Our fruit growers prune, pick and hang hail nets from ladders, which is slow and causes most of their falls. They need a self-propelled tracked work platform with a lifting deck and a rain roof, for a crew that works while it creeps along the row.

1. Volume is 25 a year. The maker builds farm machinery and has a sheet, tube and machining shop. No dies or moulds may be made for this product.
2. It carries 500 kg: four people and their tools. Up to 200 kg may stand at either outer edge of the widened deck.
3. The floor comes down to 1.35 m or lower and rises to at least 3.1 m. A full lift takes no more than 30 s.
4. Rows stand 3.5 m apart. Closed for travel, deck and rails are at most 2.0 m wide. Each side widens separately, to any width, up to at least 2.25 m overall. The roof is at most 3.4 m wide.
5. The roof covers the widened deck, and a person of 1.75 m stands upright under it.
6. Guard rails stand 1.1 m above the floor and hold a push of 500 N. The crew must be able to set them to slanting tree walls.
7. Loaded, it presses no more than 25 kPa on wet grass, and clears 110 mm between its tracks.
8. It drives at up to 4.5 km/h, climbs 25% with the floor down, turns on the spot and follows the row hands-free. It works raised on cross slopes of 5%.
9. It works 8 hours without refuelling or charging. The orchards have no mains supply.
10. It can be stopped from ground and deck, and lowered from the ground with everything dead.
11. It lives outdoors, and winters in a bay 4.0 m long and 3.8 m high. Our trailer takes 2.6 t.

## Design

**What the orchard asks of the machine**

1. **Design mass 2,800 kg.** I budget 2,300 kg for the empty machine, an estimate until the first one is weighed, plus 500 kg of crew. That is 27.5 kN on the ground.

2. **Four cases size the structure:** the lift starting from its lowest position, 200 kg at the edge of an open side deck, a person leaning on a rail, and a turn on the spot.

**Standing on wet grass between the trees**

3. **Tracks 320 mm wide, with 2,047 mm between idler and sprocket.** Pressure is 27.5 kN / (2 × 0.32 × 2.05 m) = 21 kPa. A 250 mm track of that length would give 27 kPa and miss the limit. Track centres are 1,180 mm apart, so the machine is 1,500 mm wide at the ground. A 760 mm hull fits between with 50 mm on each side.

4. **Turning sizes the drives.** With an assumed grip of 0.7, a turn needs 0.7 × 27.5 × 2.05 / 4 / 1.18 = 8.4 kN a track, plus 1.4 kN of rolling drag. Each drive gives 1,490 N m rated and 1,780 N m peak. At the sprocket's 167 mm pitch radius that is 8.9 and 10.7 kN. A 25% climb needs 9.4 kN from both tracks together, against 17.8 kN rated.

5. **A grease-set idler on a recoil spring.** Peak pull astern loads both strands, 2 × 10.7 = 21.3 kN. The spring is preloaded to 21.5 kN, so that it should give only in overload. That margin is thin: 1% is less than the usual spread of a hot-coiled spring's rate, so a stiffer spring must be worked out before release.

**A day's work without mains**

6. **Diesel-hydraulic drive, 18 kW.** A battery loses: 5 kW average over 8 hours is 40 kWh, some 300 kg of cells, and the orchard has no mains to top them up. The fuel tank holds 34 litres. At about 1.8 l/h it outlasts the shift.

7. **One variable pump for each track, 11 cm³ each.** At 3,600 rpm each gives 39.6 l/min. A motor of 11 cm³ with a 37:1 gear needs 32.6 l/min for 80 rpm, which is 5.0 km/h. Full torque at full speed would take 25 kW, so the controller swings the pumps back when the engine droops.

**Rising 2.3 m from a short hull**

8. **A two-stage scissor with 1,800 mm arms.** Between 3.3° and 44.1° it lifts 2 × 1,800 × (0.696 − 0.058) = 2,300 mm. A single stage over the same angles needs 3,600 mm arms, longer than the 2,650 mm hull.

9. **One 80 mm cylinder from the hull's tail to ears under the top arms.** At the bottom it extends 0.29 mm for each millimetre of lift. About 1,250 kg is raised (estimate), so it needs 12.3 / 0.29 = 42 kN. It gives 85 kN at 170 bar. Pushing the scissor's sliding ends instead would need about 430 kN there.

10. **Arms of 100 × 50 × 5 tube in S355, on 35 mm pins of 42CrMo4.** The pins turn in flanged composite bushes, and four of the arms' rear ends slide on polyamide blocks. Ties and base tubes join the inner arms against twist.

**A deck that follows the tree wall**

11. **Side decks slide out from under the fixed floor, 400 mm each.** Hinged flaps would give only open or shut. The price is a step 54 mm down to the side floor. A 32 mm cylinder moves each one, pushing 4.4 kN at 55 bar, and check valves hold it anywhere.

12. **Two 40 × 50 × 4 beams on rollers carry each side deck.** Fully out, the edge is 515 mm past the outer roller. If one beam takes all 200 kg, it sees 2,000 × 515 / 6,200 mm³ = 166 MPa at the axle hole, and the deck's own weight adds some 20 MPa. The outer roller then takes 5.6 kN, so a 50 × 50 × 4 tube backs its channel.

13. **Rails lift 20 mm and drop into notches at −10, 0 or +10°.** Their top tube runs 1,085 mm above the pivot; 150 mm lower, it would stand only 959 mm above the fixed floor when leaned out. A 500 N push there puts about 115 MPa into one 50 × 40 × 2 post. The same push along the row lifts one post with 221 N, against some 90 N of weight. So an 8 mm spring bolt in the outer cheek locks each post until a hand pulls it; the model shows the bolts pulled. Beside the roof posts, a side deck fully out would leave gaps of 260 mm, and of 440 mm with its rail leaned out. Corner rails on the four posts, reaching 455 mm outward, close them. They do not lean: beside a tree wall that slants inward, a side deck must stand some 160 mm out, or they meet the branches before its rail does. The side rails' posts slide past their uprights with 27 mm between, where a hand can be crushed; this trap has still to be closed: the corner rails must stand 120 mm clear of the posts, the least gap for an arm (ISO 13854), or a guard must keep hands and arms out. A 500 N push at their ends puts about 160 MPa into the post.

14. **A cloth roof on galvanised square tube.** It is 3.03 m wide and 3.57 m long, over a deck that opens to 2.5 m.

**Steering, stopping and coming down**

15. **Two ultrasonic sensors under the nose and two optical ones on a mast read the row.** The ultrasonic range is 0.3 to 3.5 m; the tree line is at most 1.75 m from the middle.

16. **Four stop buttons: one each side of the nose, one on the tail, one on the console.** They drop two relays in series. Spring brakes close and valves hold every cylinder. A pull cable at the tail opens the lift cylinder's holding valve without any supply.

17. **Lines climb the scissor in clamps, hoses left and cables right,** with slack round the rear knee. The console's cable runs over a sheave to a spring reel that takes up the lift's 2.3 m.

**Making 25 a year without dies**

- Hull, track frames, brackets: laser-cut plate, folded where a bend saves a weld. Inside radii are at least the sheet's thickness.
- Scissor, decks, rails, roof: sawn tube. Closed tubes that are galvanised need vents.
- Floors: sheet embossed on the turret press with standard studs.
- Pins, bosses, side-deck rollers: turned. Pin seats are bored after welding, because welding moves them.
- Slide blocks: milled polyamide. Sprockets: laser-cut wear plate.
- Roof cloth: cut flat and sewn.
- Bought: engine, pumps, drives, tracks, idlers, track rollers, cylinders, valves, coolers, sensors and console.

**Assembly and service**

1. Weld and coat the frames.
2. Build each track unit, then dowel and bolt it to the hull.
3. Lower engine, pumps, tanks, battery and control box into the open hull; fit covers and trestle.
4. Build the scissor on the hull and pin the cylinder.
5. Pin on the deck with its side decks; add rails, posts and roof.
6. Fit sensors, mast and lines; fill, bleed and test.

For service, the bay covers slide out under the arms, and two side hatches reach battery, fuses and control box with the deck down. Two 20 mm pins behind the slide blocks hold the deck up.

**Check against the brief**

- Volume, no dies: met.
- Payload 500 kg, 200 kg at an edge: side-deck beams met at about 190 MPa in S355; roller channels and scissor stack to be proof-tested.
- Floor height: met, 1.20 to 3.50 m.
- Lift time: 1,494 mm of stroke at 90 mm/s is 17 s, plus slowing at the ends; to be tested.
- Closed width: met at 1.81 m with upright rails. Leaned out they reach 2.18 m, so they must be set upright for travel.
- Open width: met, 2.5 m. Roof: met, 3.03 m wide and longer than the deck, so it covers the open side decks too.
- Headroom: met, 1,965 mm at the valance.
- Rail height: met at the sides and the front. The side rails stand 1,208 mm above the side floor, 1,160 mm leaned out, and 54 mm less above the fixed floor. The front end rail stands at 1,130 mm, so that the left rail's return passes under the console, and has a middle rail at 560 mm. The corner rails overlap the side rails' returns at every width and lean. **Missed** at the rear, where the ladder arrives: the 795 mm between the roof posts are open and need a gate. With the side decks shut, their rails' returns lie 30 mm inside the posts and would stop a gate that swings inward. It must move between the posts and fall shut by itself; its guides and stops have to be worked out.
- Rail push: posts met, at about 115 MPa, and top tubes met, at no more than 500 × 2,454 / 4 / 1,490 mm³ = 206 MPa, both in S355. The spring bolts keep a hard push along the row from rocking a post out of its notch. To be tested.
- Ground pressure: met as an average, 21 kPa on the estimated mass. Raised on a 5% cross slope with 200 kg at the lower edge, the lower track presses about 28 kPa: **missed** there. The tracks must be 400 mm wide, which gives 28 × 320 / 400 = 22 kPa. Set outward, they make the machine 1,660 mm wide at the ground; their mass, and whether they are sold in this pitch, have to be checked.
- Clearance: met, 130 mm under the hull's skids and 115 mm under the motor guards. Beside the tracks the guards are cut away below that height; uncut, they would hang at 72 mm. The cut leaves legs 50 mm wide to stiffen the motor plate, so they are 8 mm thick, in S355. With 21.3 kN of track pull, 102 mm beside the plate, they see about 135 MPa; legs of 4 mm would see about 250 MPa.
- Speed: met, 5.0 km/h. Climb: met on torque; grip to be tested. Turning: within peak torque only, 9.8 of 10.7 kN a track, and on an assumed grip, so not yet shown. Tracks of 400 mm, 1,260 mm apart, would need 9.2 kN; the grip has to be measured, and the gear ratio raised if that is too much.
- Row following: to be tested.
- Cross slope: nothing levels the deck. With the mass centre about 2.1 m up (estimate), 5%, the open side deck and 200 kg at its edge shift it some 205 mm, of 674 mm to the rollers' outer rims. Tilt test needed.
- Eight hours: met on the assumed average load, with 8 × 1.8 = 14 of 34 litres.
- Stopping and dead lowering: provided, to be tested.
- Outdoor use: steelwork galvanised or painted. Not met yet for the electrical parts that the model lists without a sealing class, such as key switch, isolator, hour meter, lamps, stop buttons with their boxes, and row sensors; they must be ordered with one.
- Bay: met, 3.57 m long and 3.41 m high. Trailer: 2.3 t, to be weighed.

The model below still has the open rear entrance, the hand trap at the corner rails, the 320 mm tracks, the recoil springs with their thin margin and the electrical parts without a sealing class. All five must change before its release; the gate comes first, because people could fall.

design.py (build123d, millimetres) builds the pieces and their assembly, and ends with product, the parts list, where each made piece names the folder of its shop programs. Its other words: bodies: what moves as one, the first standing still; joins: how the copies of a body hold; joints: a tree, each at 0 in the pose drawn; stops: copies that meet at the end of a range; loops: pins that close a linkage; couples: gears, screws, belts and cables; rolls: how it runs on the floor; springs: their two ends; cables: drawn only; order: each copy with the way it comes from, and how far; show: about six seconds of the product at work; along: threaded on before the wire is fixed; carries: the load of its use; yearly: how many are made in a year; spec: the ratings, loads, sizes and flows of such a product; drives: what moves each axis; tools: tool points with their payload. Part 1 of 6:

FILE: design.py
"""Tracked orchard work platform: diesel-hydraulic, with a scissor lift, two sliding side decks and a rain roof.

x runs across the row, y along it from the sensor end, z up. Of every pair, copy 1 is the left one.
"""

import math

from build123d import *


SIDES = (-1, 1)
X, Y, Z = Vector(1, 0, 0), Vector(0, 1, 0), Vector(0, 0, 1)
CLEAR = {3: 3.4, 4: 4.5, 5: 5.5, 6: 6.6, 8: 9, 10: 11, 12: 13.5, 16: 17.5, 20: 21}  # clearance holes, ISO 273
VENT_D, VENT_IN = 10, 40  # zinc drains near the ends of closed tubes
LEAD_IN = 1
EDGE_BREAK = 0.3  # ground off the cut edges and sawn ends that hands meet
WELD_NUT = {10: (17, 8), 12: (19, 10)}  # DIN 929: across flats and height
RIVET_NUT = {4: (6, 10), 5: (7, 12), 6: (9, 15), 8: (11, 17)}  # long-grip flush rivet nuts: hole, and length when set
RIVET_GRIP = {4: (2, 4), 5: (2, 4), 6: (3, 6), 8: (3, 5.5)}  # the walls that they are sold for; the thread lies behind wall and bulge

# Track units. A unit's origin is the middle of its idler.
TRACK_X, TRACK_W, AXLE_Z, IDLER_Y = 590, 320, 200, 70
LINK_PITCH, TEETH = 52.5, 20
LINKS = 98  # rubber track 320 x 52.5 x 98
WHEELBASE = (LINKS - TEETH) / 2 * LINK_PITCH
RUN_R, CARCASS_R, HORN_H, HORN_X, HORN_W, WINDOW = 156, 178, 25, 27, 20, 30
LUG_L, LUG_W, LUG_X, LUG_SLANT = 150, 56, 104, 15
SPROCKET_T, TOOTH_R, TOOTH_ROOT, TOOTH_TIP = 20, 176, 26, 14
PILOT_PLAY = 0.06  # off the spigots of travel drive and pump plate
HUB_D, HUB_PCD, HUB_FLANGE_D, HUB_FLANGE_T = 190, 216, 240, 22  # hub of the travel drive, 8 x M12
SPIGOT_D, SPIGOT_PCD, DRIVE_FLANGE_D, DRIVE_FLANGE_T, DRIVE_BOLTS = 165, 192, 216, 20, 8  # its housing, 8 x M12
PORT_X, PORT_Y, PORT_ZS = -180, -62, (-45, -16, 16, 45)  # drain, two work ports and brake release
TUNNEL_W, TUNNEL_T, TUNNEL_R, TUNNEL_Y, TUNNEL_Z = 192, 6, 14, (-50, 1850), (-114, 64)
TUNNEL_IN = TUNNEL_W / 2 - TUNNEL_T
IDLER_GAP_W, IDLER_GAP_END = 90, 225
ROLLER_D, ROLLER_SHAFT_D, ROLLER_YS = 120, 36, [325 * k for k in range(1, 6)]
ROLLER_GAP = 104  # between the rims, where the recoil spring lies on its guide
ROLLER_SINK = 0.3  # into the rubber, under the machine's weight
ROLLER_Z = -RUN_R - ROLLER_SINK + ROLLER_D / 2
CARRIER_D, CARRIER_L, CARRIER_Y, CARRIER_EAR_W = 60, 100, 1000, 60
CARRIER_Z = RUN_R - HORN_H - CARRIER_D / 2
RECOIL, SLACKEN, TAKE_UP = 30, 45, 20  # the idler's travel: against the spring, back to fit the track, and forward for wear
GUIDE_BAR, GUIDE_Y, YOKE_PLAY, IDLER_SLOT_W = (20, 10), (-45, 255), 1, 28
YOKE_T, YOKE_H, YOKE_W, YOKE_Y = 15, 60, 176, (-35, 175)
ADJUSTER_Y, ADJUSTER_FLANGE_T, PISTON_L, COLLAR_Y, COLLAR_T = YOKE_Y[1] + YOKE_T, 12, 150, 275, 15
ADJUSTER_BOLTS = [(x, z) for x in (-38, 38) for z in (-16, 16)]
# The spring's 21.5 kN of preload hold the idler against twice the track's peak pull when it runs astern. It gives only in overload; at its stop the hot-coiled wire sees 620 MPa in torsion.
SPRING_D, SPRING_WIRE, SPRING_COILS, SPRING_FITTED, SPRING_FREE = 110, 22, 13, 400, 480
SEAT_Y, SEAT_T, SEAT_LOW, SEAT_TONGUE_W = COLLAR_Y + SPRING_FITTED, 20, -34, 70  # the tongue hangs between a roller's rims
TAIL_ROD_D, TAIL_ROD_L = 20, 130  # long enough for its nut to draw up the free spring
FRAME_WEB_YS, FRAME_WEB_T, FRAME_WEB_LOW = (1530, 1835), 10, -105  # stiffen the frame at the rear outrigger and the motor plate
NIPPLE_Y, NIPPLE_HOLE_D, GREASE_COVER, GREASE_SCREW_PITCH = COLLAR_Y - COLLAR_T / 2, 36, (100, 50, 4), 76
MOTOR_PLATE_T, MOTOR_PLATE_R, MOTOR_PLATE_L, GUARD_R, GUARD_T, GUARD_L, GUARD_W = 12, 135, 355, 120, 8, 330, 96  # the guard's legs are the plate's ribs, and reach well along the frame
GUARD_LEG_W, GUARD_LOW = 50, 85  # the legs end above the track; beside it the guard hangs no lower than this under the axle
OUTRIGGER, OUTRIGGER_YS, FLANGE, FLANGE_LOW = (140, 70, 6), (750, 1620), (260, 150, 15), 162
OUTRIGGER_Z = 206
FLANGE_BOLTS = [(y, 200) for y in (-105, -40, 40, 105)] + [(y, 290) for y in (-105, 105)]
DOWEL, DOWEL_AT, DOWEL_PLAY = (10, 20), (40, 290), (0.3, 4)  # one in each flange; the rear one stands in a slot

# Hull and low deck
HULL_W, HULL_T, HULL_R, HULL_FRONT, GROUND_GAP, LIP_TOP = 760, 6, 14, 100, 160, 250
HULL_REAR, TAIL_START, TAIL_RISE = 2750, 2400, 25
HULL_IN, HULL_SOLE = HULL_W / 2 - HULL_T, GROUND_GAP + HULL_T
LOW_DECK_W, LOW_DECK_Z, FRAME_TUBE, CAP_T = 900, 770, (70, 110, 4), 3
FRAME_LOW = LOW_DECK_Z - FRAME_TUBE[1]
CROSS_TUBE = (100, 100, 5)
CROSS_TOP = FRAME_LOW + CROSS_TUBE[1]
BULKHEAD_GAP_W, BULKHEAD_GAP_LOW, HOSE_WINDOW, HOSE_WINDOW_Z = 340, 300, (280, 44), 205
HOSE_SLOT, HOSE_SLOT_AT, LOOM_HOLE_D, LOOM_HOLE_AT = (150, 130), (1870, 245), 40, (200, 610)
AIR_SLOT, AIR_SLOT_PITCH, AIR_SLOTS = (28, 270), 34, 12  # they open the whole face of the cooler
INTAKE_SLOT, INTAKE_Z, INTAKE_SLOTS, EDGE_GUARD = (14, 120), 480, 9, (140, 12, 2)
PANEL_W, PANEL_FACE_W, PANEL_RISE, PANEL_T, PANEL_Z = 550, 476, 14, 1.5, (350, 655)
PANEL_SCREWS = [(s * 266, z) for s in SIDES for z in (375, 570)]
HATCH, HATCH_Z = (470, 250), 505  # opening behind the green panel
BEARER_SCREWS = [(x, 276) for x in (-237, -79, 79, 237)] + [(s * 270, 338) for s in SIDES]
DASH_X, KEY_Z, LAMP_Z, METER_Z, TOW_Z, TOW_D = 316, 600, 546, 498, 412, 20
PANEL_THREAD, PANEL_HOLE = 22, 22.5  # panel devices, IEC 60947 22 mm
TREAD_W, TREAD_Y, TREAD_T = 790, (3, 695), 3
FRAME_RAIL_X = (LOW_DECK_W - FRAME_TUBE[0]) / 2
TREAD_SCREWS = [(s * 375, 35) for s in SIDES] + [(s * FRAME_RAIL_X, y) for s in SIDES for y in (120, 390, 660)]
STUD_L, STUD_W, STUD_H, STUD_PITCH = 22, 5, 1.5, 50
COVER_X, COVER_TAB_X, COVER_T, COVER_DROP, COVER_LAP = (75, 335), (170, 265), 2, 10, 30  # shallow enough to slide out under the arms
COVER_SCREW_X, COVER_NOTCH, COVER_BEARER = 190, 100, (100, 40, 3)
SIDE_HATCH, SIDE_HATCH_YS, SIDE_HATCH_Z = (200, 200), (1415, 2270), 530  # to battery, fuses and control box while the deck is down
HATCH_PLATE, HATCH_SCREWS = (250, 240, 3), [(y, z) for y in (-112, 112) for z in (-80, 80)]
GROUND_X, GROUND_ZS = 270, (600, 530, 460)  # on the tail, clear of deck and scissor: stop, raise and lower, lowering by hand
LADDER_W, LADDER_T, LADDER_TREADS = 300, 5, [(170, 380), (140, 655), (110, 930)]  # each tread's distance from the tail, and height
LADDER_TREAD, LADDER_BEND, LADDER_STUDS = (80, 25, 3), 4, 6
REEL, REEL_AT, REEL_SCREWS, REEL_FOOT_T = (300, 90), (1760, 630), [(y, 85) for y in (-170, 170)], 6  # takes up the console's cable
REEL_MOUTH, REEL_LEAD_DROP = (-45, -150, 107), 30
SHEAVE_R, SHEAVE_W, SHEAVE_Z, SHEAVE_HUB = 60, 24, 735, (14, 24, 3)  # turns that cable toward the reel
CONSOLE_CABLE_D = 14
SCRAPER_X, SCRAPER_Y, SCRAPER_T, BLADE_TOP, BLADE_T = (290, 465), (105, 215), 10, 292, 6
SCRAPER_PAD, SCRAPER_PAD_X, SCRAPER_PAD_SLANT, SCRAPER_BOLTS = (110, 70, 20), 360, 30, [(335, 140), (335, 180)]

# Power unit and what else the hull holds
ENGINE_Y, CRANK_Z, BELL_Y, BELL_END, PUMP_L, GEAR_PUMP_L = 230, 380, 640, 720, 390, 100  # the bell bolts stand 15 clear of the rear bearer
SAE_B, SAE_A = (101.6, 146), (82.55, 106)  # pump flanges: pilot, bolt spacing
BELL_D, BELL_PCD, PUMP_PLATE_T, FLYWHEEL_Y, FLYWHEEL_PCD = 280, 240, 20, 655, 150
BELL_BORE, PUMP_SPIGOT_H = 200, 5  # the bell housing's register, H7, centres the pump plate on the crankshaft
BEARER_W, BEARER_Z, BEARER_DEPTH, BEARER_WAIST = 580, (224, 355), 110, (470, 296)
MOUNT_X, MOUNT_D, MOUNT_H, MOUNT_IN, MOUNT_STUD_L, FOOT_T = 200, 50, 40, 70, 22, 10
MOUNT_YS = (HULL_FRONT + HULL_T + MOUNT_IN, OUTRIGGER_YS[0] - HULL_T / 2 - MOUNT_IN)
MOUNT_Z = BEARER_Z[0] + HULL_T
TANK, TANK_T, TANK_R, TANK_END_T, TANK_EAR = (200, 560, 320), 3, 6, 4, 48  # 34 litres each
TANKS_AT, TANK_PORT_Y, TANK_PORT_D, NECK_H, TANK_SCREW_Z = ((1180, 550), (2275, 432)), 180, 60, 10, 95  # oil, fuel
BAFFLE_H, BAFFLE_GAP = 210, 30  # between the oil tank's returns and its suction
COCK_HOLE_D = 70  # in the hull's floor, under the oil tank's drain cock
NECK_D, NECK_THREAD, FILLER_Z = 70, 48, 630  # the fuel filler is in the tail, clear of the lowered deck
TANK_X, TANK_SCREW_Y = -(HULL_IN - 8 - TANK[0] / 2), TANK[1] / 2 + 32
COOLER, COOLER_AT, COOLER_SCREWS = (100, 480, 310), (1045, 520), [(y, z) for y in (-223, 223) for z in (-110, 110)]
FILTER_AT, SILENCER_AT, CAN_FOOT_PITCH, CAN_STAND, TAIL_PIPE = (470, 620), (470, 560), 120, 72, (40, 110)
SPLITTER_AT, SPLITTER_PITCH, ISOLATOR_AT = (260, 500), 150, (1580, 590)
FUSES_AT, TILT_SENSOR_AT = ((1580, 450), (1580, 500)), (2070, 620)  # fuses of board and fan
BATTERY, BATTERY_AT, BATTERY_LEDGE, CLAMP_REACH, BATTERY_STOP = (175, 278, 190), (260, 1400), (10, 20), 28, (6, 120, 25)  # EN 50342 L3
VALVE_BLOCK, VALVE_Y, VALVE_SCREW_X = (100, 200, 90), 1450, 62
BOX, BOX_AT, BOX_WALL, BOX_FOOT, LID_H = (300, 200, 70), (190, 2270), 4, 20, 12  # control box
BOX_SCREWS, LID_SCREWS = [(x, y) for x in (-162, 162) for y in (-70, 70)], [(x, y) for x in (-140, 140) for y in (-90, 90)]
INSERTS, INSERT_PITCH, INSERT_Z = 9, 29, 50  # a slit rubber insert before each of the board's plugs
ENTRY, ENTRY_WINDOW, ENTRY_SCREWS = (282, 50, 17), (258, 24), [(x, z) for x in (-134, 0, 134) for z in (-19, 19)]  # the plugs pass the window
FOUR = [(-4, -4, 5), (4, -4, 5), (-4, 4, 5), (4, 4, 5)]
INSERT_LEADS = [[(0, 0, 10)], [(0, 0, 9)], [(-5, 0, 7), (5, 0, 7)], FOUR, FOUR, [(-4, 0, 9), (6, 0, 5)], [(0, 0, 7)], [(-4.5, 0, 6), (4.5, 0, 6)], FOUR]  # x, z, diameter
BOARD, BOARD_Y, BOARD_Z = (264, 130, 1.6), 15, 32
PLUG_WAYS, PLUG_PITCH, PEG_IN = (12, 8, 8, 8, 8, 10, 8, 0, 8), 4.2, 6.6  # Mini-Fit sockets and their pegs; the eighth is an XT60
BOARD_SCREWS = [(x, y) for x in (-127, 0, 127) for y in (-38, 59)]

# Trestle on the low deck
UPRIGHT, UPRIGHT_X, TRESTLE_Y, TRESTLE_TOP, TRESTLE_TUBE = (40, 50, 3), 418, 30, 1020, (50, 120, 3)
SPIGOT, SPIGOT_H, SPIGOT_BOLT_Z = (30, 40, 3), 120, 800
SPIGOT_FACE = TRESTLE_Y - UPRIGHT[1] / 2 + UPRIGHT[2]  # a screw draws the upright's front wall against it
BRACE, BRACE_LEG, TRESTLE_HOLES = (30, 8), 55, [(-245, 938), (-245, 988)]
BUFFER_X, BUFFER_POST, BUFFER_D, BUFFER_H, BUFFER_SQUEEZE = 365, 30, 48, 40, 5

# Scissor lift
FLOOR_Z, FLOOR_LOW, FLOOR_HIGH = 1335, 1200, 3500
ARM, INNER_X, OUTER_X = (50, 100, 5), 240, 300
ARM_L, PIVOT_Y, ARM_NOSE, ARM_SLANT = 1800, 750, 36, 25
CHANNEL, CHANNEL_X, BASE_CHANNEL_Y, TOP_CHANNEL_Y = (55, 110, 6), 394, (1950, 2640), (62, 2604)
BASE_Z = LOW_DECK_Z + CHANNEL[1] / 2
PIVOT_DROP = 168  # floor to top pivot
TOP_Z = FLOOR_Z - PIVOT_DROP
PIN_D, PIN_PLAY, PIN_HEAD, END_PLAY = 35, 0.06, (45, 6), 0.5
BUSH, BUSH_FLANGE, PIVOT_GAP = (39, 26), (47, 2), 2  # DIN ISO 3547 flanged bush 35 x 39 x 26, one in each end of a boss
BOSS_D, BOSS_SEAT, BOSS_PROUD, BOSS_NECK, LOCK_PIN, LOCK_IN = 49.8, 50, 4, 25, (10, 50), 12
OUTER_BOSS_L = ARM[0] + 2 * BOSS_PROUD
BUSH_BOSS_L = OUTER_BOSS_L - 2 * END_PLAY
INNER_BOSS_L = OUTER_BOSS_L + BOSS_NECK
INNER_BOSS_X = INNER_X + OUTER_BOSS_L / 2 - INNER_BOSS_L
DECK_BOSS_X = CHANNEL_X - OUTER_BOSS_L
TOP_BOSS_X, SLIDE_BOSS_L = DECK_BOSS_X - PIVOT_GAP - INNER_BOSS_L, DECK_BOSS_X - END_PLAY - INNER_BOSS_X
PIVOT_PIN_L = INNER_BOSS_L + OUTER_BOSS_L + 2 * PIVOT_GAP
BLOCK_PLAY, BLOCK_CHAMFER = 1.5, 5  # for the channels' tolerance and root radii, and the polyamide's swelling
BLOCK = (CHANNEL_X - CHANNEL[2] - BLOCK_PLAY - DECK_BOSS_X, 90, CHANNEL[1] - 2 * CHANNEL[2] - BLOCK_PLAY)
SLIDE_PIN_L = SLIDE_BOSS_L + END_PLAY + BLOCK[0] - 1
TIE_TUBE, BASE_TUBE, TIE_YS, SENSOR_X, SENSOR_PITCH = (120, 80, 5), (48.3, 6), (1050, 1660), -120, 50
BASE_BEVEL = 4  # groove of the butt weld between base tube and pin boss
HEAD_TUBE, HEAD_Y, HEAD_Z, HEAD_VENT_X, LEG, LEG_LOW = (80, 80, 6), -103, -20, 75, (50, 80, 5), -165
EAR_T, EAR_R, EYE_W, EYE_D, EAR_Z = 15, 38, 50, 70, -115
EAR_X = EYE_W / 2 + 1
SHIELD, SHIELD_FOOT_W, SHIELD_KNEE, SHIELD_Z, WEB = (210, 8), 84, -72, (-112, -42), (165, 28, 8)
BRACKET_T, BRACKET_W = 10, 76
ANCHOR = (2680, 380)  # foot of the lift cylinder
LIFT_BORE, LIFT_ROD, LIFT_BARREL, LIFT_GLAND, LIFT_NECK = 80, 56, 95, 115, 220
COLLAR_L, PIN_ACCESS_D, FLOOR_TRAVEL = 30, 60, 1420  # the machine drives fast only with the floor below this
CHOCK, CHOCK_IN, CHOCK_YS = (20, 120), 34, (1975, 2265)  # service pins: stowed, and holding the raised deck
CYLINDER_PIN_L = 2 * (EAR_X + EAR_T) + COLLAR_L
CLAMP, CLAMP_PLATE_T, CLAMP_NUT, CLAMP_PITCH, CLAMP_THIRD = (50, 30, 24), 3, (10, 10), 24, -20  # twin clamps on weld plates
CLAMP_YS, RISER_X, RISER_Z, DECK_HOSE_D, LOOM_D = (450, 1050, 1580), 125, 715, 14, 7  # along an arm, and on the front cross beam


def arm_angle(floor):
    """Slope of the scissor arms, in degrees, with the floor at that height."""
    return math.degrees(math.asin((floor - PIVOT_DROP - BASE_Z) / 2 / ARM_L))


def rod_eye(floor):
    """Where the lift cylinder's rod is pinned, with the floor at that height."""
    return (Pos(0, PIVOT_Y, floor - PIVOT_DROP) * Rot(-arm_angle(floor), 0, 0) * Pos(0, HEAD_Y, EAR_Z)).position


def lift_length(floor):
    return (rod_eye(floor) - Vector(0, *ANCHOR)).length


LIMIT_Y = round(PIVOT_Y + ARM_L * math.cos(math.radians(arm_angle(FLOOR_TRAVEL))) + PIN_D / 2)  # the switch sees the slide pin's end
LIFT_CLOSED, LIFT_OPEN = lift_length(FLOOR_LOW), lift_length(FLOOR_HIGH)

# Centre deck. It is the same from both ends about DECK_Y.
DECK_Y, DECK_W, FLOOR_T, NOSING = 1300, 900, 3, 46
POST, POST_X, POST_Y, POST_TOP, SOCKET, SOCKET_Z, SOCKET_BOLT_Z = (35, 35, 3), 415, 9, 3312, (42, 42, 2.5), (1165, 1410), 1370
LATCH_Z, LATCH_THREAD, LATCH_PIN, LATCH_BODY, LATCH_REACH, LATCH_GRIP = 1282, 12, 8, (22, 6), 58, 30
LATCH_SHANK = WELD_NUT[LATCH_THREAD][1]
SOCKET_RIM = (46, 36, 5)
END_TUBE, END_Y, DECK_IN = (60, 80, 4), -6, POST_X - SOCKET[0] / 2
FLOOR_UNDER, SUBFRAME_Z = FLOOR_Z - FLOOR_T, TOP_Z + CHANNEL[1] / 2
FASCIA_T, FASCIA_Z, FASCIA_LIP, FASCIA_HOLES, FASCIA_PAD = 4, (1203, 1322), 24, [(-352, 1240), (-305, 1240)], (62, 16, 3)
GUIDE, GUIDE_HALF, GUIDE_BACK = (35, 50, 5), 795, 330  # roller channels
GUIDE_Z = SUBFRAME_Z + GUIDE[1] / 2
GUIDE_BEAM, GUIDE_BEAM_HALF = (50, 50, 4), 740  # runs across the deck on the back of each roller channel
MIDDLE_TUBE, KNEE, KNEE_X = (40, 50, 4), (40, 30, 3), 362
BEARING_TUBE, BEARING_END, BEARING_HOLE = (40, 50, 3), 835, (12, 20)
LOBE_X, LOBE_R, LOBE_Z, LOBE_T, LOBE_HOLE = (397, 510), 44, 1086, 6, 10
WING_X, RAMP_X, RAMP_DROP = 802, 821, 35  # fixed floor beside the centre floor; its edge slopes down to the side deck
WING_HALF = 1185  # the rail brackets pass its ends, even with the side deck askew in its channels
JOIST, JOIST_END = (35, 35, 3), 790
JOIST_LOW = FLOOR_UNDER - JOIST[1]
JOISTS, DRAIN_D = 6, 12
WALK_PITCH, WALK_ROWS, WING_COLUMNS, SIDE_COLUMNS = 65, 35, 5, 6  # tread pattern of the floors that the workers stand on
JOIST_YS = [(2 * k / (JOISTS - 1) - 1) * (WING_HALF - JOIST[0] / 2) for k in range(JOISTS)]
DECK_VALVE, DECK_VALVE_PITCH = (150, 70, 60), 110
BUFFER_TOP = FLOOR_UNDER - END_TUBE[1] - (FLOOR_Z - FLOOR_LOW) + BUFFER_SQUEEZE  # the buffers take the deck before the cylinder closes

# Side decks, given for the right one, closed. They run out from under the fixed floor.
SIDE_OUT = {-1: 5, 1: 60}
SIDE_STROKE, SIDE_ROOT = 400, 390
SIDE_EDGE, SIDE_HALF, SIDE_TUBE, SIDE_LOW = 850, 1200, (50, 50, 4), 1228
SIDE_IN, SIDE_Z, SIDE_TOP = SIDE_EDGE - SIDE_TUBE[0], SIDE_LOW + SIDE_TUBE[1] / 2, SIDE_LOW + SIDE_TUBE[1]
SLIDE_TUBE, SLIDE_ROOT, SLIDE_Y, FLOOR_RIB_YS = (40, 50, 4), 25, 270, (-600, -220, 220, 600)
WHEEL_XS, WHEEL_D, WHEEL_W, WHEEL_FLOAT, WHEEL_CHAMFER, WHEEL_BUSH = (50, 335), 39, 26, 0.2, 2.5, (25, 28, 25)  # DIN ISO 3547 bush 25 x 28 x 25
AXLE_D, AXLE_HEAD, AXLE_THREAD, AXLE_TAIL, AXLE_SPACER = WHEEL_BUSH[0] - PIN_PLAY, (30, 4), 16, 64, 6
AXLE_SLEEVE_D, RAIL_SLEEVE_D, SLEEVE_PLAY, SPANNER_HOLES = 25, 14, 0.2, (4, 3, 18)
STOP_SCREW_X = WHEEL_XS[1] + SIDE_STROKE + WHEEL_D / 2 + 15  # the ram ends its stroke first
RAM_X, RAM_Y, RAM_BORE, RAM_ROD, RAM_BARREL, LUG_T, LUG_REACH, FORK_H = 150, -60, 32, 20, 42, 8, 40, 36
RAM_CLOSED, RAM_Z = SIDE_IN - LUG_REACH - RAM_X, (SUBFRAME_Z + SIDE_TOP) / 2

# Side rails. A rail's origin is its pivot. It is lifted, swung, and dropped into one of three notches.
RAIL_LEANS, RAIL_LIFT = (-10, 0, 10), 20
RAIL_LEAN = {-1: RAIL_LEANS[1], 1: RAIL_LEANS[2]}
RAIL_X, RAIL_Z, RAIL_POST, RAIL_POST_Z, GATE_PIN, GATE_W = 708, 1387, (50, 40, 2), (-154, 1105), (9, -142), 15.2
RAIL_TUBE, RAIL_ZS, RAIL_REACH, RAIL_BEND, RETURN_L, RETURN_DIP = (33.7, 2), (495, 1085), 178, 70, 390, 10
CHEEK_T, CHEEK_X, CHEEK_Z, CHEEK_KNEE, CHEEK_NOSE = 5, (-56, 56), (SIDE_LOW - RAIL_Z, 38), -62, 23
CHEEK_WEB_T, CHEEK_FOOT_W, CHEEK_FOOT_LAP = 4, 44, 30
RAIL_BUSH_D, RAIL_BUSH_BORE, RAIL_BUSH_FLANGE, RAIL_PLAY = 14, 8.5, (23, 2.5), 2
RAIL_BUSH_L, FORK_W = CHEEK_T + 2 * RAIL_PLAY, RAIL_POST[1] + 2 * RAIL_PLAY
RAIL_HALF = SIDE_HALF + CHEEK_T + FORK_W / 2
CATCH_DROP, CATCH_PULL = 85, 8  # a spring bolt this far under the pivot locks the post; it is drawn pulled
END_RAIL_Z, END_PLATE, U_BOLT_PITCH, U_BOLT_SPAN = 2448, (66, 110, 6), 76, 44  # the left rail's return passes under the console
END_RAIL_ZS, CORNER_REACH = (END_RAIL_Z, 1895), 455  # top and middle rail; the corner rails' reach from the post's middle
CONSOLE_X, CONSOLE_W, CONSOLE_CLAMP, CONSOLE_CLAMP_X, CONSOLE_SCREW_Y = -208, 254, (28, 70, 28), 80, 26

# Roof. Its frame slopes down both ways from the apex.
APEX_Z, ROOF_SLOPE, ROOF_Y, RIB_PITCH, ROOF_HALF, VALANCE_Z, SKIN_T = 3548, 4.6, 1411, 590, 1522, 3300, 1
RIB, PURLIN, CHORD, KING = (25, 25, 2), (35, 35, 2), (40, 40, 2), (30, 30, 2)
RIB_YS = [RIB_PITCH * k for k in range(-3, 4)]
ROOF_L = 2 * RIB_YS[-1] + RIB[0]  # the whole length over the end ribs
HINGE_S, HINGE_GAP, EAVE_S, HINGE_YS, STRAP_YS = 825, 25, 1500, (-1040, 340, 1720), (-1450, -760, 70, 790, 1390)
PURLIN_SS = (HINGE_S - (HINGE_GAP + PURLIN[0]) / 2, HINGE_S + (HINGE_GAP + PURLIN[0]) / 2, EAVE_S)
KNUCKLE_T, KNUCKLE_R, KNUCKLE_DROPS = 5, 16, (18, 46)
POST_PLATE, POST_BOLTS = (140, 110, 8), [(x, y) for x in (-52, 52) for y in (-38, 38)]
CHORD_HALF, STRUT_X, DIAGONAL_RISE, WORK_LAMP_X = 640, 480, 13, 575
LAMP_SCREW_X, LAMP_FOOT_T = 28, 5
CHORD_LOW = POST_TOP + 2 * POST_PLATE[2]
CHORD_TOP = CHORD_LOW + CHORD[1]
RIDGE_TOP = APEX_Z - KING[0] / 2 * math.tan(math.radians(ROOF_SLOPE))
SHELF_X, SHELF_TOP, SHELF_DEPTH, SHELF_T, RADIO_SCREW_XS = (-272, -18), 3421, 150, 3, (-215, -60)
JUNCTION_ZS, SOCKET_BOX_ZS = (3418, 3458), (1497, 1589)

# Sensors, mast and stop boxes
MAST, MAST_Y, MAST_Z, MAST_CLAMP, MAST_CLAMP_Z = (25, 25, 3), -60, (416, 1946), (64, 72, 8), 702
MAST_GRIP = 0.5  # the clamp screw takes up this play
MAST_HOLE_ZS, MAST_TIE_ZS, TIE_BAND = (470, 530, 615), (980, 1215, 1370), (4.8, 1.2)
MAST_SCREWS = [(x, z) for x in (-22, 22) for z in (-24, 22)]
MAST_HEAD, MAST_HEAD_Z, MAST_BOLT_ZS, SCANNER, SCANNER_X, SPLICE_Z = (190, 56, 4), 1918, (-14, 14), (86, 60, 140), 62, 1582
SONAR_X, SONAR_Y, SONAR_Z, SONAR_TURN, SONAR_THREAD = 132, 22, 588, 28, 30  # M30 x 1.5 sensors
HORN, HORN_BASE, HANGER_T, HANGER_W, HANGER_PIVOT, SPACER = (58, 76, 2), 12, 3, 30, 22, (25, 22)
STOP_AT, STOP_TURN, STOP_BOX, STOP_SCREWS, STOP_WELL, STOP_PLATE_T = (385, 58, 610), 25, (68, 22, 31), [(-24, -24), (24, 24)], 7, 4
HOOP_D, HOOP_R, HOOP_Z = 10, 50, 672
EYE_WIRE, EYE_R = 6, 22
EYE_GRIP = EYE_R - CONSOLE_CABLE_D / 2 - 1.5  # the cable is tied this far off the middle of the deck's eye
EYE_OUT = EYE_R + EYE_WIRE
EYE_X = -UPRIGHT_X - UPRIGHT[0] / 2 - EYE_OUT
SHEAVE_OUT = -EYE_X - LOW_DECK_W / 2


# ---------------------------------------------------------------- features that many pieces share

FROM_ZERO = (Align.CENTER, Align.CENTER, Align.MIN)
ACROSS = {"X": Plane.YZ, "Y": Plane.ZX, "Z": Plane.XY}


def at(spot, way=Z, across=None):
    """A place at spot whose z points along way."""
    return Plane(origin=spot, x_dir=across, z_dir=way).location


def polar(r, angle):
    return r * math.cos(math.radians(angle)), r * math.sin(math.radians(angle))


def tan(angle):
    return math.tan(math.radians(angle))


def bolt_circle(pcd, count):
    return [polar(pcd / 2, 360 * (k + 0.5) / count) for k in range(count)]


def block(x0, x1, y0, y1, z0, z1, mode=Mode.ADD):
    with Locations(((x0 + x1) / 2, (y0 + y1) / 2, (z0 + z1) / 2)):
        Box(abs(x1 - x0), abs(y1 - y0), abs(z1 - z0), mode=mode)


def rounds(d, spots, way, length, mode=Mode.ADD):
    """A cylinder from each spot along way."""
    with Locations(*[at(spot, way) for spot in spots]):
        Cylinder(d / 2, length, align=FROM_ZERO, mode=mode)


def holes(d, spots, way, depth):
    rounds(d, spots, way, depth, Mode.SUBTRACT)


def saw_cut(spot, outward):
    split(bisect_by=Plane(origin=spot, z_dir=outward), keep=Keep.BOTTOM)


def rounded(plane, w, h, r, centre=(0, 0)):
    with BuildSketch(plane) as sketch:
        with Locations(centre):
            RectangleRounded(w, h, r)
    return sketch.sketch


def outline(plane, points, r=0):
    with BuildSketch(plane) as sketch:
        Polygon(*points, align=None)
        if r:
            fillet(sketch.vertices(), r)
    return sketch.sketch


def box_section(size, axis, start=0):
    """Hollow section (width, height, wall) across the axis; standing, its sizes lie along x and y."""
    w, h, wall = (size[1], size[0], size[2]) if axis == "Y" else size
    with BuildSketch(ACROSS[axis].offset(start)) as sketch:
        RectangleRounded(w, h, 2 * wall)
        RectangleRounded(w - 2 * wall, h - 2 * wall, wall, mode=Mode.SUBTRACT)
    return sketch.sketch


def ring_section(d, bore, plane=Plane.XY):
    with BuildSketch(plane) as sketch:
        Circle(d / 2)
        Circle(bore / 2, mode=Mode.SUBTRACT)
    return sketch.sketch


def channel_section(size, plane):
    """Channel (flange, height, wall) with its back on the plane's y axis, open toward -x."""
    # The root radii, up to 9, are left off; blocks and wheels are chamfered to clear them
    flange, height, wall = size
    with BuildSketch(plane) as sketch:
        Rectangle(flange, height, align=(Align.MAX, Align.CENTER))
        with Locations((-wall, 0)):
            Rectangle(flange, height - 2 * wall, align=(Align.MAX, Align.CENTER), mode=Mode.SUBTRACT)
    return sketch.sketch


def folded(plane, points, t, r):
    """Section of a sheet of thickness t whose middle runs through points, with inside radius r."""
    with BuildSketch(plane) as sketch:
        with BuildLine():
            FilletPolyline(*points, radius=r + t / 2)
        trace(line_width=t)
    return sketch.sketch


def turned(points, axis=Axis.Z):
    """Revolves the half section (radius, length) about the axis, which is z or x."""
    revolve(outline(Plane.XZ, points if axis == Axis.Z else [(l, r) for r, l in points]), axis)


def box_beam(size, axis, start, end, vents=()):
    """A length of hollow section, with a vent in its underside (standing: its back) at each given station."""
    extrude(box_section(size, axis, start), amount=end - start)
    for station in vents:
        spot = {"X": (station, 0, -size[1] / 2), "Y": (0, station, -size[1] / 2), "Z": (0, size[1] / 2, station)}[axis]
        holes(VENT_D, [spot], -Y if axis == "Z" else Z, size[2])


def centred_beam(size, axis, length):
    box_beam(size, axis, -length / 2, length / 2, [s * (length / 2 - VENT_IN) for s in SIDES])


def tread_studs(places, t):
    """Embossed studs of the tread pattern; each place lies on the sheet's top face."""
    with BuildPart() as stud:
        with BuildSketch():
            SlotOverall(STUD_L + 2 * STUD_H, STUD_W + 2 * STUD_H)
        extrude(amount=STUD_H, taper=45)
    with Locations(*places):
        add(stud.part)
    with Locations(*[place * Pos(0, 0, -t) for place in places]):
        add(stud.part, mode=Mode.SUBTRACT)


def stud_field(columns, rows, pitch):
    """x, y and slant of the studs, which lean to the left and right in turn."""
    return [((i - (columns - 1) / 2) * pitch, (j - (rows - 1) / 2) * pitch, 45 if (i + j) % 2 else -45) for j in range(rows) for i in range(columns)]


# ---------------------------------------------------------------- track units


def track_station(link):
    """The place of a link, counted rearward from the top of the idler; its z points out of the loop."""
    straight, half = (LINKS - TEETH) / 2, TEETH / 2
    lap, link = divmod(link, straight + half)
    along, turn = min(link, straight) * LINK_PITCH, max(link - straight, 0) / half * 180
    return Pos(0, WHEELBASE - along if lap else along, 0) * Rot(-180 * lap - turn, 0, 0)


def track_loop(r):
    with BuildSketch(Plane.YZ) as sketch:
        with Locations((WHEELBASE / 2, 0)):
            SlotCenterToCenter(WHEELBASE, 2 * r)
    return sketch.sketch


def make_track():
    with BuildPart() as lug:
        with BuildSketch(Plane.XY.offset(CARCASS_R - 8)):
            Rectangle(LUG_L, LUG_W)
        extrude(amount=AXLE_Z - CARCASS_R + 10, taper=16)
    with BuildPart() as horn:
        extrude(outline(Plane.YZ, [(-14, RUN_R + 2), (-6, RUN_R - HORN_H + 0.2), (6, RUN_R - HORN_H + 0.2), (14, RUN_R + 2)]), amount=HORN_W / 2, both=True)
    with BuildPart() as p:
        extrude(track_loop(CARCASS_R), amount=TRACK_W / 2, both=True)
        with Locations(*[track_station(k + 0.5) * Pos(SIDES[k % 2] * LUG_X, 0, 0) * Rot(0, 0, SIDES[k % 2] * LUG_SLANT) for k in range(LINKS)]):
            add(lug.part)
        extrude(track_loop(AXLE_Z), amount=TRACK_W / 2, both=True, mode=Mode.INTERSECT)
        extrude(track_loop(RUN_R), amount=TRACK_W / 2, both=True, mode=Mode.SUBTRACT)
        with Locations(*[track_station(k + 0.5) * Pos(s * HORN_X, 0, 0) for k in range(LINKS) for s in SIDES]):
            add(horn.part)
        with Locations(*[track_station(k) * Pos(0, 0, RUN_R - 5) for k in range(LINKS)]):
            Box(WINDOW, WINDOW, CARCASS_R - RUN_R + 10, align=FROM_ZERO, mode=Mode.SUBTRACT)
    return p.part


def make_track_frame():
    side, (low, top), (front, rear) = (TUNNEL_W - TUNNEL_T) / 2, TUNNEL_Z, TUNNEL_Y
    with BuildPart() as p:
        section = [(-side, low), (-side, top - TUNNEL_T / 2), (side, top - TUNNEL_T / 2), (side, low)]
        extrude(folded(Plane.XZ.offset(-front), section, TUNNEL_T, TUNNEL_R), amount=rear - front, dir=Y)
        extrude(rounded(Plane.XY.offset(top), IDLER_GAP_W, 2 * (IDLER_GAP_END - front), 20, (0, front)), amount=-TUNNEL_T, mode=Mode.SUBTRACT)
        with BuildSketch(Plane.YZ):
            SlotCenterPoint(((SLACKEN + RECOIL - TAKE_UP) / 2, 0), (-TAKE_UP, 0), IDLER_SLOT_W)  # for the heads of the idler's screws
            with Locations((NIPPLE_Y, 0)):
                Circle(NIPPLE_HOLE_D / 2)
            with Locations(*[(NIPPLE_Y + s * GREASE_SCREW_PITCH / 2, 0) for s in SIDES]):
                Circle(3)
            with Locations(*[(y, ROLLER_Z) for y in ROLLER_YS]):
                Circle(CLEAR[16] / 2)
            Polygon((front, low), (front + 60, low), (front, low + 60), align=None)
        extrude(amount=TUNNEL_W / 2, both=True, mode=Mode.SUBTRACT)
    return p.part


def make_guide_bar():
    with BuildPart() as p:
        Box(GUIDE_BAR[0], GUIDE_Y[1] - GUIDE_Y[0], GUIDE_BAR[1])
    return p.part


def tunnel_web(low):
    """Section of a plate that stands across the track frame."""
    top = TUNNEL_Z[1] - TUNNEL_T
    with BuildSketch(Plane.XZ) as sketch:
        Polygon((-TUNNEL_IN, low), (TUNNEL_IN, low), (TUNNEL_IN, top), (-TUNNEL_IN, top), align=None)
        chamfer(sketch.vertices().group_by(Axis.Y)[-1], TUNNEL_R)
    return sketch.sketch


def make_spring_seat():
    with BuildPart() as p:
        extrude(tunnel_web(SEAT_LOW), amount=-SEAT_T)
        block(-SEAT_TONGUE_W / 2, SEAT_TONGUE_W / 2, 0, SEAT_T, -SPRING_D / 2, SEAT_LOW)
        holes(CLEAR[TAIL_ROD_D], [(0, 0, 0)], Y, SEAT_T)
    return p.part


def make_frame_web():
    with BuildPart() as p:
        extrude(tunnel_web(FRAME_WEB_LOW), amount=FRAME_WEB_T / 2, both=True)
    return p.part


def make_motor_plate():
    """Origin on the sprocket's axis."""
    with BuildPart() as p:
        with BuildSketch(Plane.YZ):
            Circle(MOTOR_PLATE_R)
            Polygon((0, -MOTOR_PLATE_R), (0, MOTOR_PLATE_R), (-GUARD_L - 10, MOTOR_PLATE_R), (-MOTOR_PLATE_L, 35), (-MOTOR_PLATE_L, -105), (-GUARD_L - 10, -MOTOR_PLATE_R), align=None)
            Circle(SPIGOT_D / 2, mode=Mode.SUBTRACT)
            with Locations(*bolt_circle(SPIGOT_PCD, DRIVE_BOLTS)):
                Circle(CLEAR[12] / 2, mode=Mode.SUBTRACT)
        extrude(amount=MOTOR_PLATE_T / 2, both=True)
    return p.part


def make_motor_guard():
    r = GUARD_R + GUARD_T / 2
    with BuildPart() as p:
        with BuildSketch(Plane.YZ):
            with BuildLine():
                Line((-GUARD_L, -r), (0, -r))
                ThreePointArc((0, -r), (r, 0), (0, r))
                Line((0, r), (-GUARD_L, r))
            trace(line_width=GUARD_T)
        extrude(amount=GUARD_W / 2, both=True)
        for s in SIDES:  # cut alike above and below, so that it fits either side
            block(-GUARD_W, GUARD_W / 2 - GUARD_LEG_W, -GUARD_L - 1, 2 * GUARD_R, s * GUARD_LOW, s * 2 * GUARD_R, Mode.SUBTRACT)
    return p.part


OUTRIGGER_L = TRACK_X - TUNNEL_W / 2 - HULL_W / 2 - FLANGE[2]


def make_outrigger():
    with BuildPart() as p:
        box_beam(OUTRIGGER, "X", -OUTRIGGER_L / 2, OUTRIGGER_L / 2, [0])
    return p.part


def make_outrigger_flange():
    with BuildPart() as p:
        with BuildSketch(Plane.YZ):
            with Locations((0, FLANGE[1] / 2)):
                RectangleRounded(*FLANGE[:2], 10)
            with Locations(*[(y, z - FLANGE_LOW) for y, z in FLANGE_BOLTS]):
                Circle(6, mode=Mode.SUBTRACT)
            with Locations((DOWEL_AT[0], DOWEL_AT[1] - FLANGE_LOW)):
                Circle(DOWEL[0] / 2, mode=Mode.SUBTRACT)
        extrude(amount=FLANGE[2] / 2, both=True)
    return p.part


def make_outrigger_dowel():
    d, length = DOWEL
    with BuildPart() as p:
        turned([(d / 2 - 2, 0), (d / 2 - LEAD_IN, 0), (d / 2, 2), (d / 2, length - 2), (d / 2 - LEAD_IN, length), (d / 2 - 2, length)])
    return p.part


def make_carrier_ear():
    foot = TUNNEL_Z[1] - CARRIER_Z
    with BuildPart() as p:
        with BuildSketch(Plane.YZ):
            Circle(20)
            Polygon((-CARRIER_EAR_W / 2, foot), (CARRIER_EAR_W / 2, foot), (20, 0), (-20, 0), align=None)
            Circle(CLEAR[12] / 2, mode=Mode.SUBTRACT)
        extrude(amount=TUNNEL_T / 2, both=True)
    return p.part


def make_grease_cover():
    with BuildPart() as p:
        extrude(rounded(Plane.YZ, *GREASE_COVER[:2], 10), amount=GREASE_COVER[2])
        holes(CLEAR[6], [(0, s * GREASE_SCREW_PITCH / 2, 0) for s in SIDES], X, GREASE_COVER[2])
    return p.part


def make_yoke_cheek():
    with BuildPart() as p:
        with BuildSketch(Plane.YZ) as sketch:
            with Locations((YOKE_Y[0], 0)):
                Rectangle(YOKE_Y[1] - YOKE_Y[0], YOKE_H, align=(Align.MIN, Align.CENTER))
            chamfer(sketch.vertices().group_by(Axis.X)[0], 5)
            Circle(CLEAR[16] / 2, mode=Mode.SUBTRACT)
        extrude(amount=YOKE_T / 2, both=True)
    return p.part


def make_yoke_back():
    with BuildPart() as p:
        with BuildSketch(Plane.XZ):
            Rectangle(YOKE_W - 8, YOKE_H - 2)
            with Locations(*ADJUSTER_BOLTS):
                Circle(5, mode=Mode.SUBTRACT)
        extrude(amount=-YOKE_T)
    return p.part


def make_adjuster_piston():
    with BuildPart() as p:
        extrude(rounded(Plane.XZ, 100, 54, 8), amount=-ADJUSTER_FLANGE_T)
        rounds(32, [(0, 0, 0)], Y, PISTON_L)
        holes(CLEAR[10], [(x, 0, z) for x, z in ADJUSTER_BOLTS], Y, ADJUSTER_FLANGE_T)
    return p.part


def make_adjuster_barrel():
    """Origin on the collar's spring face; the tail rod ends in M20."""
    with BuildPart() as p:
        rounds(SPRING_D, [(0, 0, 0)], -Y, COLLAR_T)
        rounds(56, [(0, 0, 0)], Y, SPRING_FITTED - RECOIL)  # meets the seat at full recoil
        rounds(TAIL_ROD_D, [(0, 0, 0)], Y, SPRING_FITTED + TAIL_ROD_L)
        rounds(9, [(0, -COLLAR_T / 2, 0)], X, 64)  # grease nipple, 1/8 NPT
        holes(32, [(0, -COLLAR_T, 0)], Y, ADJUSTER_Y + PISTON_L + SLACKEN - COLLAR_Y + COLLAR_T)
    return p.part


def make_recoil_spring():
    with BuildPart() as p:
        extrude(ring_section(SPRING_D, SPRING_D - 2 * SPRING_WIRE), amount=SPRING_FITTED)
    return p.part


def wheel(half_section, bore):
    """A wheel about x, from the (radius, x) corners of its right half."""
    right = [*half_section, (bore / 2, half_section[-1][1])]
    with BuildPart() as p:
        turned([(r, -x) for r, x in reversed(right)] + right, Axis.X)
    return p.part


def wheel_shaft(d, length, thread):
    with BuildPart() as p:
        rounds(d, [(-length / 2, 0, 0)], X, length)
        for s in SIDES:
            holes(thread, [(s * length / 2, 0, 0)], -s * X, 2.2 * thread)
    return p.part


def make_idler():
    shoulder = RUN_R - HORN_H - 4
    return wheel([(RUN_R, 12), (shoulder, 15), (shoulder, 38), (shoulder - 18, 38), (shoulder - 26, 12), (52, 12), (42, 68)], 40)


def make_idler_shaft():
    return wheel_shaft(39.9, YOKE_W - 2 * YOKE_T, 16)


def make_track_roller():
    return wheel([(31, 38), (ROLLER_D / 2, ROLLER_GAP / 2), (ROLLER_D / 2, 84), (36, 84), (36, 86)], ROLLER_SHAFT_D)


def make_roller_shaft():
    return wheel_shaft(ROLLER_SHAFT_D - 0.1, 2 * TUNNEL_IN, 16)


def make_carrier_roller():
    return wheel([(CARRIER_D / 2, 44), (CARRIER_D / 2 - 3, 47)], 25)


def make_carrier_shaft():
    return wheel_shaft(24.9, CARRIER_L, 12)


def make_sprocket():
    with BuildPart() as p:
        with BuildSketch(Plane.YZ):
            Circle(RUN_R)
            with PolarLocations(0, TEETH):
                Polygon((RUN_R - 2, -TOOTH_ROOT / 2), (TOOTH_R, -TOOTH_TIP / 2), (TOOTH_R, TOOTH_TIP / 2), (RUN_R - 2, TOOTH_ROOT / 2), align=None)
            Circle(HUB_D / 2, mode=Mode.SUBTRACT)
            with Locations(*bolt_circle(HUB_PCD, DRIVE_BOLTS)):
                Circle(CLEAR[12] / 2, mode=Mode.SUBTRACT)
        extrude(amount=SPROCKET_T / 2, both=True)
    return p.part


DRIVE_FACE = -TUNNEL_W / 2
DRIVE_SEAL = DRIVE_FACE + DRIVE_FLANGE_T


def make_drive_motor():
    """Piston motor with its brake, port block and the spindle that carries the hub; +x is outboard."""
    pilot = (SPIGOT_D - PILOT_PLAY) / 2
    with BuildPart() as p:
        turned([(0, -162), (76, -162), (76, DRIVE_FACE - 16), (pilot, DRIVE_FACE - 14), (pilot, DRIVE_FACE), (DRIVE_FLANGE_D / 2, DRIVE_FACE),
                (DRIVE_FLANGE_D / 2, DRIVE_SEAL), (60, DRIVE_SEAL), (60, 20), (0, 20)], Axis.X)
        extrude(rounded(Plane.YZ.offset(-162), -2 * PORT_Y, 112, 12), amount=-36)
        rounds(16, [(PORT_X, 0, 0)], Y, 76)  # speed sensor
        holes(12, [(DRIVE_FACE, y, z) for y, z in bolt_circle(SPIGOT_PCD, DRIVE_BOLTS)], X, DRIVE_FLANGE_T)
    return p.part


def make_drive_hub():
    """The turning case of the planetary gear, with its oil plugs."""
    face, pilot = -SPROCKET_T / 2, (HUB_D - PILOT_PLAY) / 2
    with BuildPart() as p:
        turned([(60.1, DRIVE_SEAL + 1), (92, DRIVE_SEAL + 1), (92, face - HUB_FLANGE_T), (HUB_FLANGE_D / 2, face - HUB_FLANGE_T), (HUB_FLANGE_D / 2, face), (pilot, face),
                (pilot, 14), (92, 16), (92, 98), (84, 106), (0, 106), (0, 21), (60.1, 21)], Axis.X)
        rounds(20, [(106, 0, z) for z in (-60, 0, 60)], X, 4)
        holes(12, [(face, y, z) for y, z in bolt_circle(HUB_PCD, DRIVE_BOLTS)], -X, HUB_FLANGE_T)
    return p.part


# ---------------------------------------------------------------- hull; its plates have their origin under the hull's nose

TAIL_END = HULL_REAR - HULL_T
TAIL_KNEE = TAIL_START - HULL_T / 2 * tan(TAIL_RISE / 2)


def sole_z(y):
    """Height of the floor's inside in the tail."""
    return HULL_SOLE + (y - TAIL_KNEE) * tan(TAIL_RISE)

FLOOR_TAPS = ([(BATTERY_AT[0] + x, BATTERY_AT[1] + s * (BATTERY[1] / 2 + CLAMP_REACH)) for s in SIDES for x in (-35, 35)]
              + [(s * VALVE_SCREW_X, VALVE_Y + y) for s in SIDES for y in (-80, 80)] + [(BOX_AT[0] + x, BOX_AT[1] + y) for x, y in BOX_SCREWS])


def make_hull_floor():
    mid = GROUND_GAP + HULL_T / 2
    with BuildPart() as p:
        run = TAIL_END - TAIL_START - polar(HULL_T / 2, TAIL_RISE)[1]
        section = [(HULL_FRONT - HULL_T / 2, LIP_TOP), (HULL_FRONT - HULL_T / 2, mid), (TAIL_START, mid), (TAIL_START + run, mid + run * tan(TAIL_RISE))]
        extrude(folded(Plane.YZ, section, HULL_T, HULL_R), amount=HULL_W / 2, both=True)
        holes(5, [(x, y, GROUND_GAP) for x, y in FLOOR_TAPS[:4]], Z, HULL_T)
        holes(6, [(x, y, GROUND_GAP) for x, y in FLOOR_TAPS[4:]], Z, HULL_T)
        holes(CLEAR[12], [(s * x, y, GROUND_GAP) for s in SIDES for x, y in SCRAPER_BOLTS], Z, HULL_T)
        holes(30, [(0, y, GROUND_GAP) for y in (430, 1280, 2000)], Z, HULL_T)  # drains
        holes(COCK_HOLE_D, [(TANK_X, TANKS_AT[0][0] - TANK_PORT_Y, GROUND_GAP)], Z, HULL_T)
    return p.part


def unit_screws(side):
    """y and z of the M8 screws that hold the bought units on that side of the hull."""
    can = FILTER_AT if side < 0 else SILENCER_AT
    spots = [(can[0] + s * CAN_FOOT_PITCH / 2, can[1]) for s in SIDES]
    if side > 0:
        return spots + [(COOLER_AT[0] + y, COOLER_AT[1] + z) for y, z in COOLER_SCREWS]
    return spots + [(SPLITTER_AT[0] + s * SPLITTER_PITCH / 2, SPLITTER_AT[1]) for s in SIDES]


TANK_SCREWS = [(y + s * TANK_SCREW_Y, z + k * TANK_SCREW_Z) for y, z in TANKS_AT for s in SIDES for k in SIDES]
HATCH_TAPS = [(y + dy, SIDE_HATCH_Z + dz) for y in SIDE_HATCH_YS for dy, dz in HATCH_SCREWS]
REEL_LEAD_AT = (REEL_AT[0], REEL_AT[1] - REEL_LEAD_DROP)
SHEAVE_AT = (TRESTLE_Y + SHEAVE_R, SHEAVE_Z)
REEL_NUTS = [(REEL_AT[0] + y, REEL_AT[1] + z) for y, z in REEL_SCREWS]


def hull_side(side):
    front = HULL_FRONT + HULL_T
    with BuildPart() as p:
        with BuildSketch(Plane.YZ) as sketch:
            Polygon((front, HULL_SOLE + 10), (front + 10, HULL_SOLE), (TAIL_KNEE, HULL_SOLE), (TAIL_END, sole_z(TAIL_END)), (TAIL_END, LOW_DECK_Z), (front, LOW_DECK_Z), align=None)
            fillet(sketch.vertices().sort_by_distance((TAIL_KNEE, HULL_SOLE, 0))[0], HULL_R + 6)
            with Locations(*[(y + dy, z) for y in OUTRIGGER_YS for dy, z in FLANGE_BOLTS]):
                Circle(CLEAR[12] / 2, mode=Mode.SUBTRACT)
            with Locations((OUTRIGGER_YS[0] + DOWEL_AT[0], DOWEL_AT[1])):
                Circle((DOWEL[0] + DOWEL_PLAY[0]) / 2, mode=Mode.SUBTRACT)
            with Locations((OUTRIGGER_YS[1] + DOWEL_AT[0], DOWEL_AT[1])):
                SlotOverall(DOWEL[0] + DOWEL_PLAY[1], DOWEL[0] + DOWEL_PLAY[0], mode=Mode.SUBTRACT)
            with Locations(*unit_screws(side)):
                Circle(CLEAR[8] / 2, mode=Mode.SUBTRACT)
            with Locations(HOSE_SLOT_AT):
                RectangleRounded(*HOSE_SLOT, 25, mode=Mode.SUBTRACT)
            with Locations(LOOM_HOLE_AT):
                Circle(LOOM_HOLE_D / 2, mode=Mode.SUBTRACT)
            with Locations(ANCHOR):
                Circle(PIN_ACCESS_D / 2, mode=Mode.SUBTRACT)
            if side > 0:
                with Locations(COOLER_AT), GridLocations(AIR_SLOT_PITCH, 0, AIR_SLOTS, 1):
                    SlotOverall(AIR_SLOT[1], AIR_SLOT[0], rotation=90, mode=Mode.SUBTRACT)
                with Locations((SILENCER_AT[0] + TAIL_PIPE[1], SILENCER_AT[1])):
                    Circle(TAIL_PIPE[0] / 2 + 8, mode=Mode.SUBTRACT)
                with Locations(ISOLATOR_AT):
                    Circle(PANEL_HOLE / 2, mode=Mode.SUBTRACT)
                with Locations(*FUSES_AT, TILT_SENSOR_AT), GridLocations(SENSOR_PITCH, 0, 2, 1):
                    Circle(2.5, mode=Mode.SUBTRACT)
                with Locations(*[(y, SIDE_HATCH_Z) for y in SIDE_HATCH_YS]):
                    RectangleRounded(*SIDE_HATCH, 30, mode=Mode.SUBTRACT)
                with Locations(*HATCH_TAPS):
                    Circle(3, mode=Mode.SUBTRACT)
            else:
                with Locations(*TANK_SCREWS):
                    Circle(CLEAR[8] / 2, mode=Mode.SUBTRACT)
                with Locations(REEL_LEAD_AT):
                    Circle(LOOM_HOLE_D / 2, mode=Mode.SUBTRACT)
                with Locations((FILTER_AT[0] + 40, INTAKE_Z)), GridLocations(AIR_SLOT_PITCH, 0, INTAKE_SLOTS, 1):
                    SlotOverall(INTAKE_SLOT[1], INTAKE_SLOT[0], rotation=90, mode=Mode.SUBTRACT)
        extrude(amount=HULL_T / 2, both=True)
    return p.part


def make_hull_side_left():
    return hull_side(-1)


def make_hull_side_right():
    return hull_side(1)


def make_side_hatch():
    length, height, t = HATCH_PLATE
    with BuildPart() as p:
        extrude(rounded(Plane.YZ, length, height, 15), amount=t)
        holes(CLEAR[6], [(0, y, z) for y, z in HATCH_SCREWS], X, t)
    return p.part


def make_nose_plate():
    low = HULL_SOLE + HULL_R
    with BuildPart() as p:
        with BuildSketch(Plane.XZ):
            with Locations((0, low)):
                Rectangle(HULL_W, FRAME_LOW - low, align=(Align.CENTER, Align.MIN))
            with Locations((0, HATCH_Z)):
                RectangleRounded(*HATCH, 25, mode=Mode.SUBTRACT)
            with Locations(*PANEL_SCREWS):
                Circle(3, mode=Mode.SUBTRACT)
            with Locations(*BEARER_SCREWS):
                Circle(CLEAR[6] / 2, mode=Mode.SUBTRACT)
            with Locations(*[(-DASH_X, z) for z in (KEY_Z, LAMP_Z, METER_Z)]):
                Circle(PANEL_HOLE / 2, mode=Mode.SUBTRACT)
            with Locations(*[(s * DASH_X, TOW_Z) for s in SIDES]):
                Circle(TOW_D / 2, mode=Mode.SUBTRACT)
        extrude(amount=-HULL_T)
    return p.part
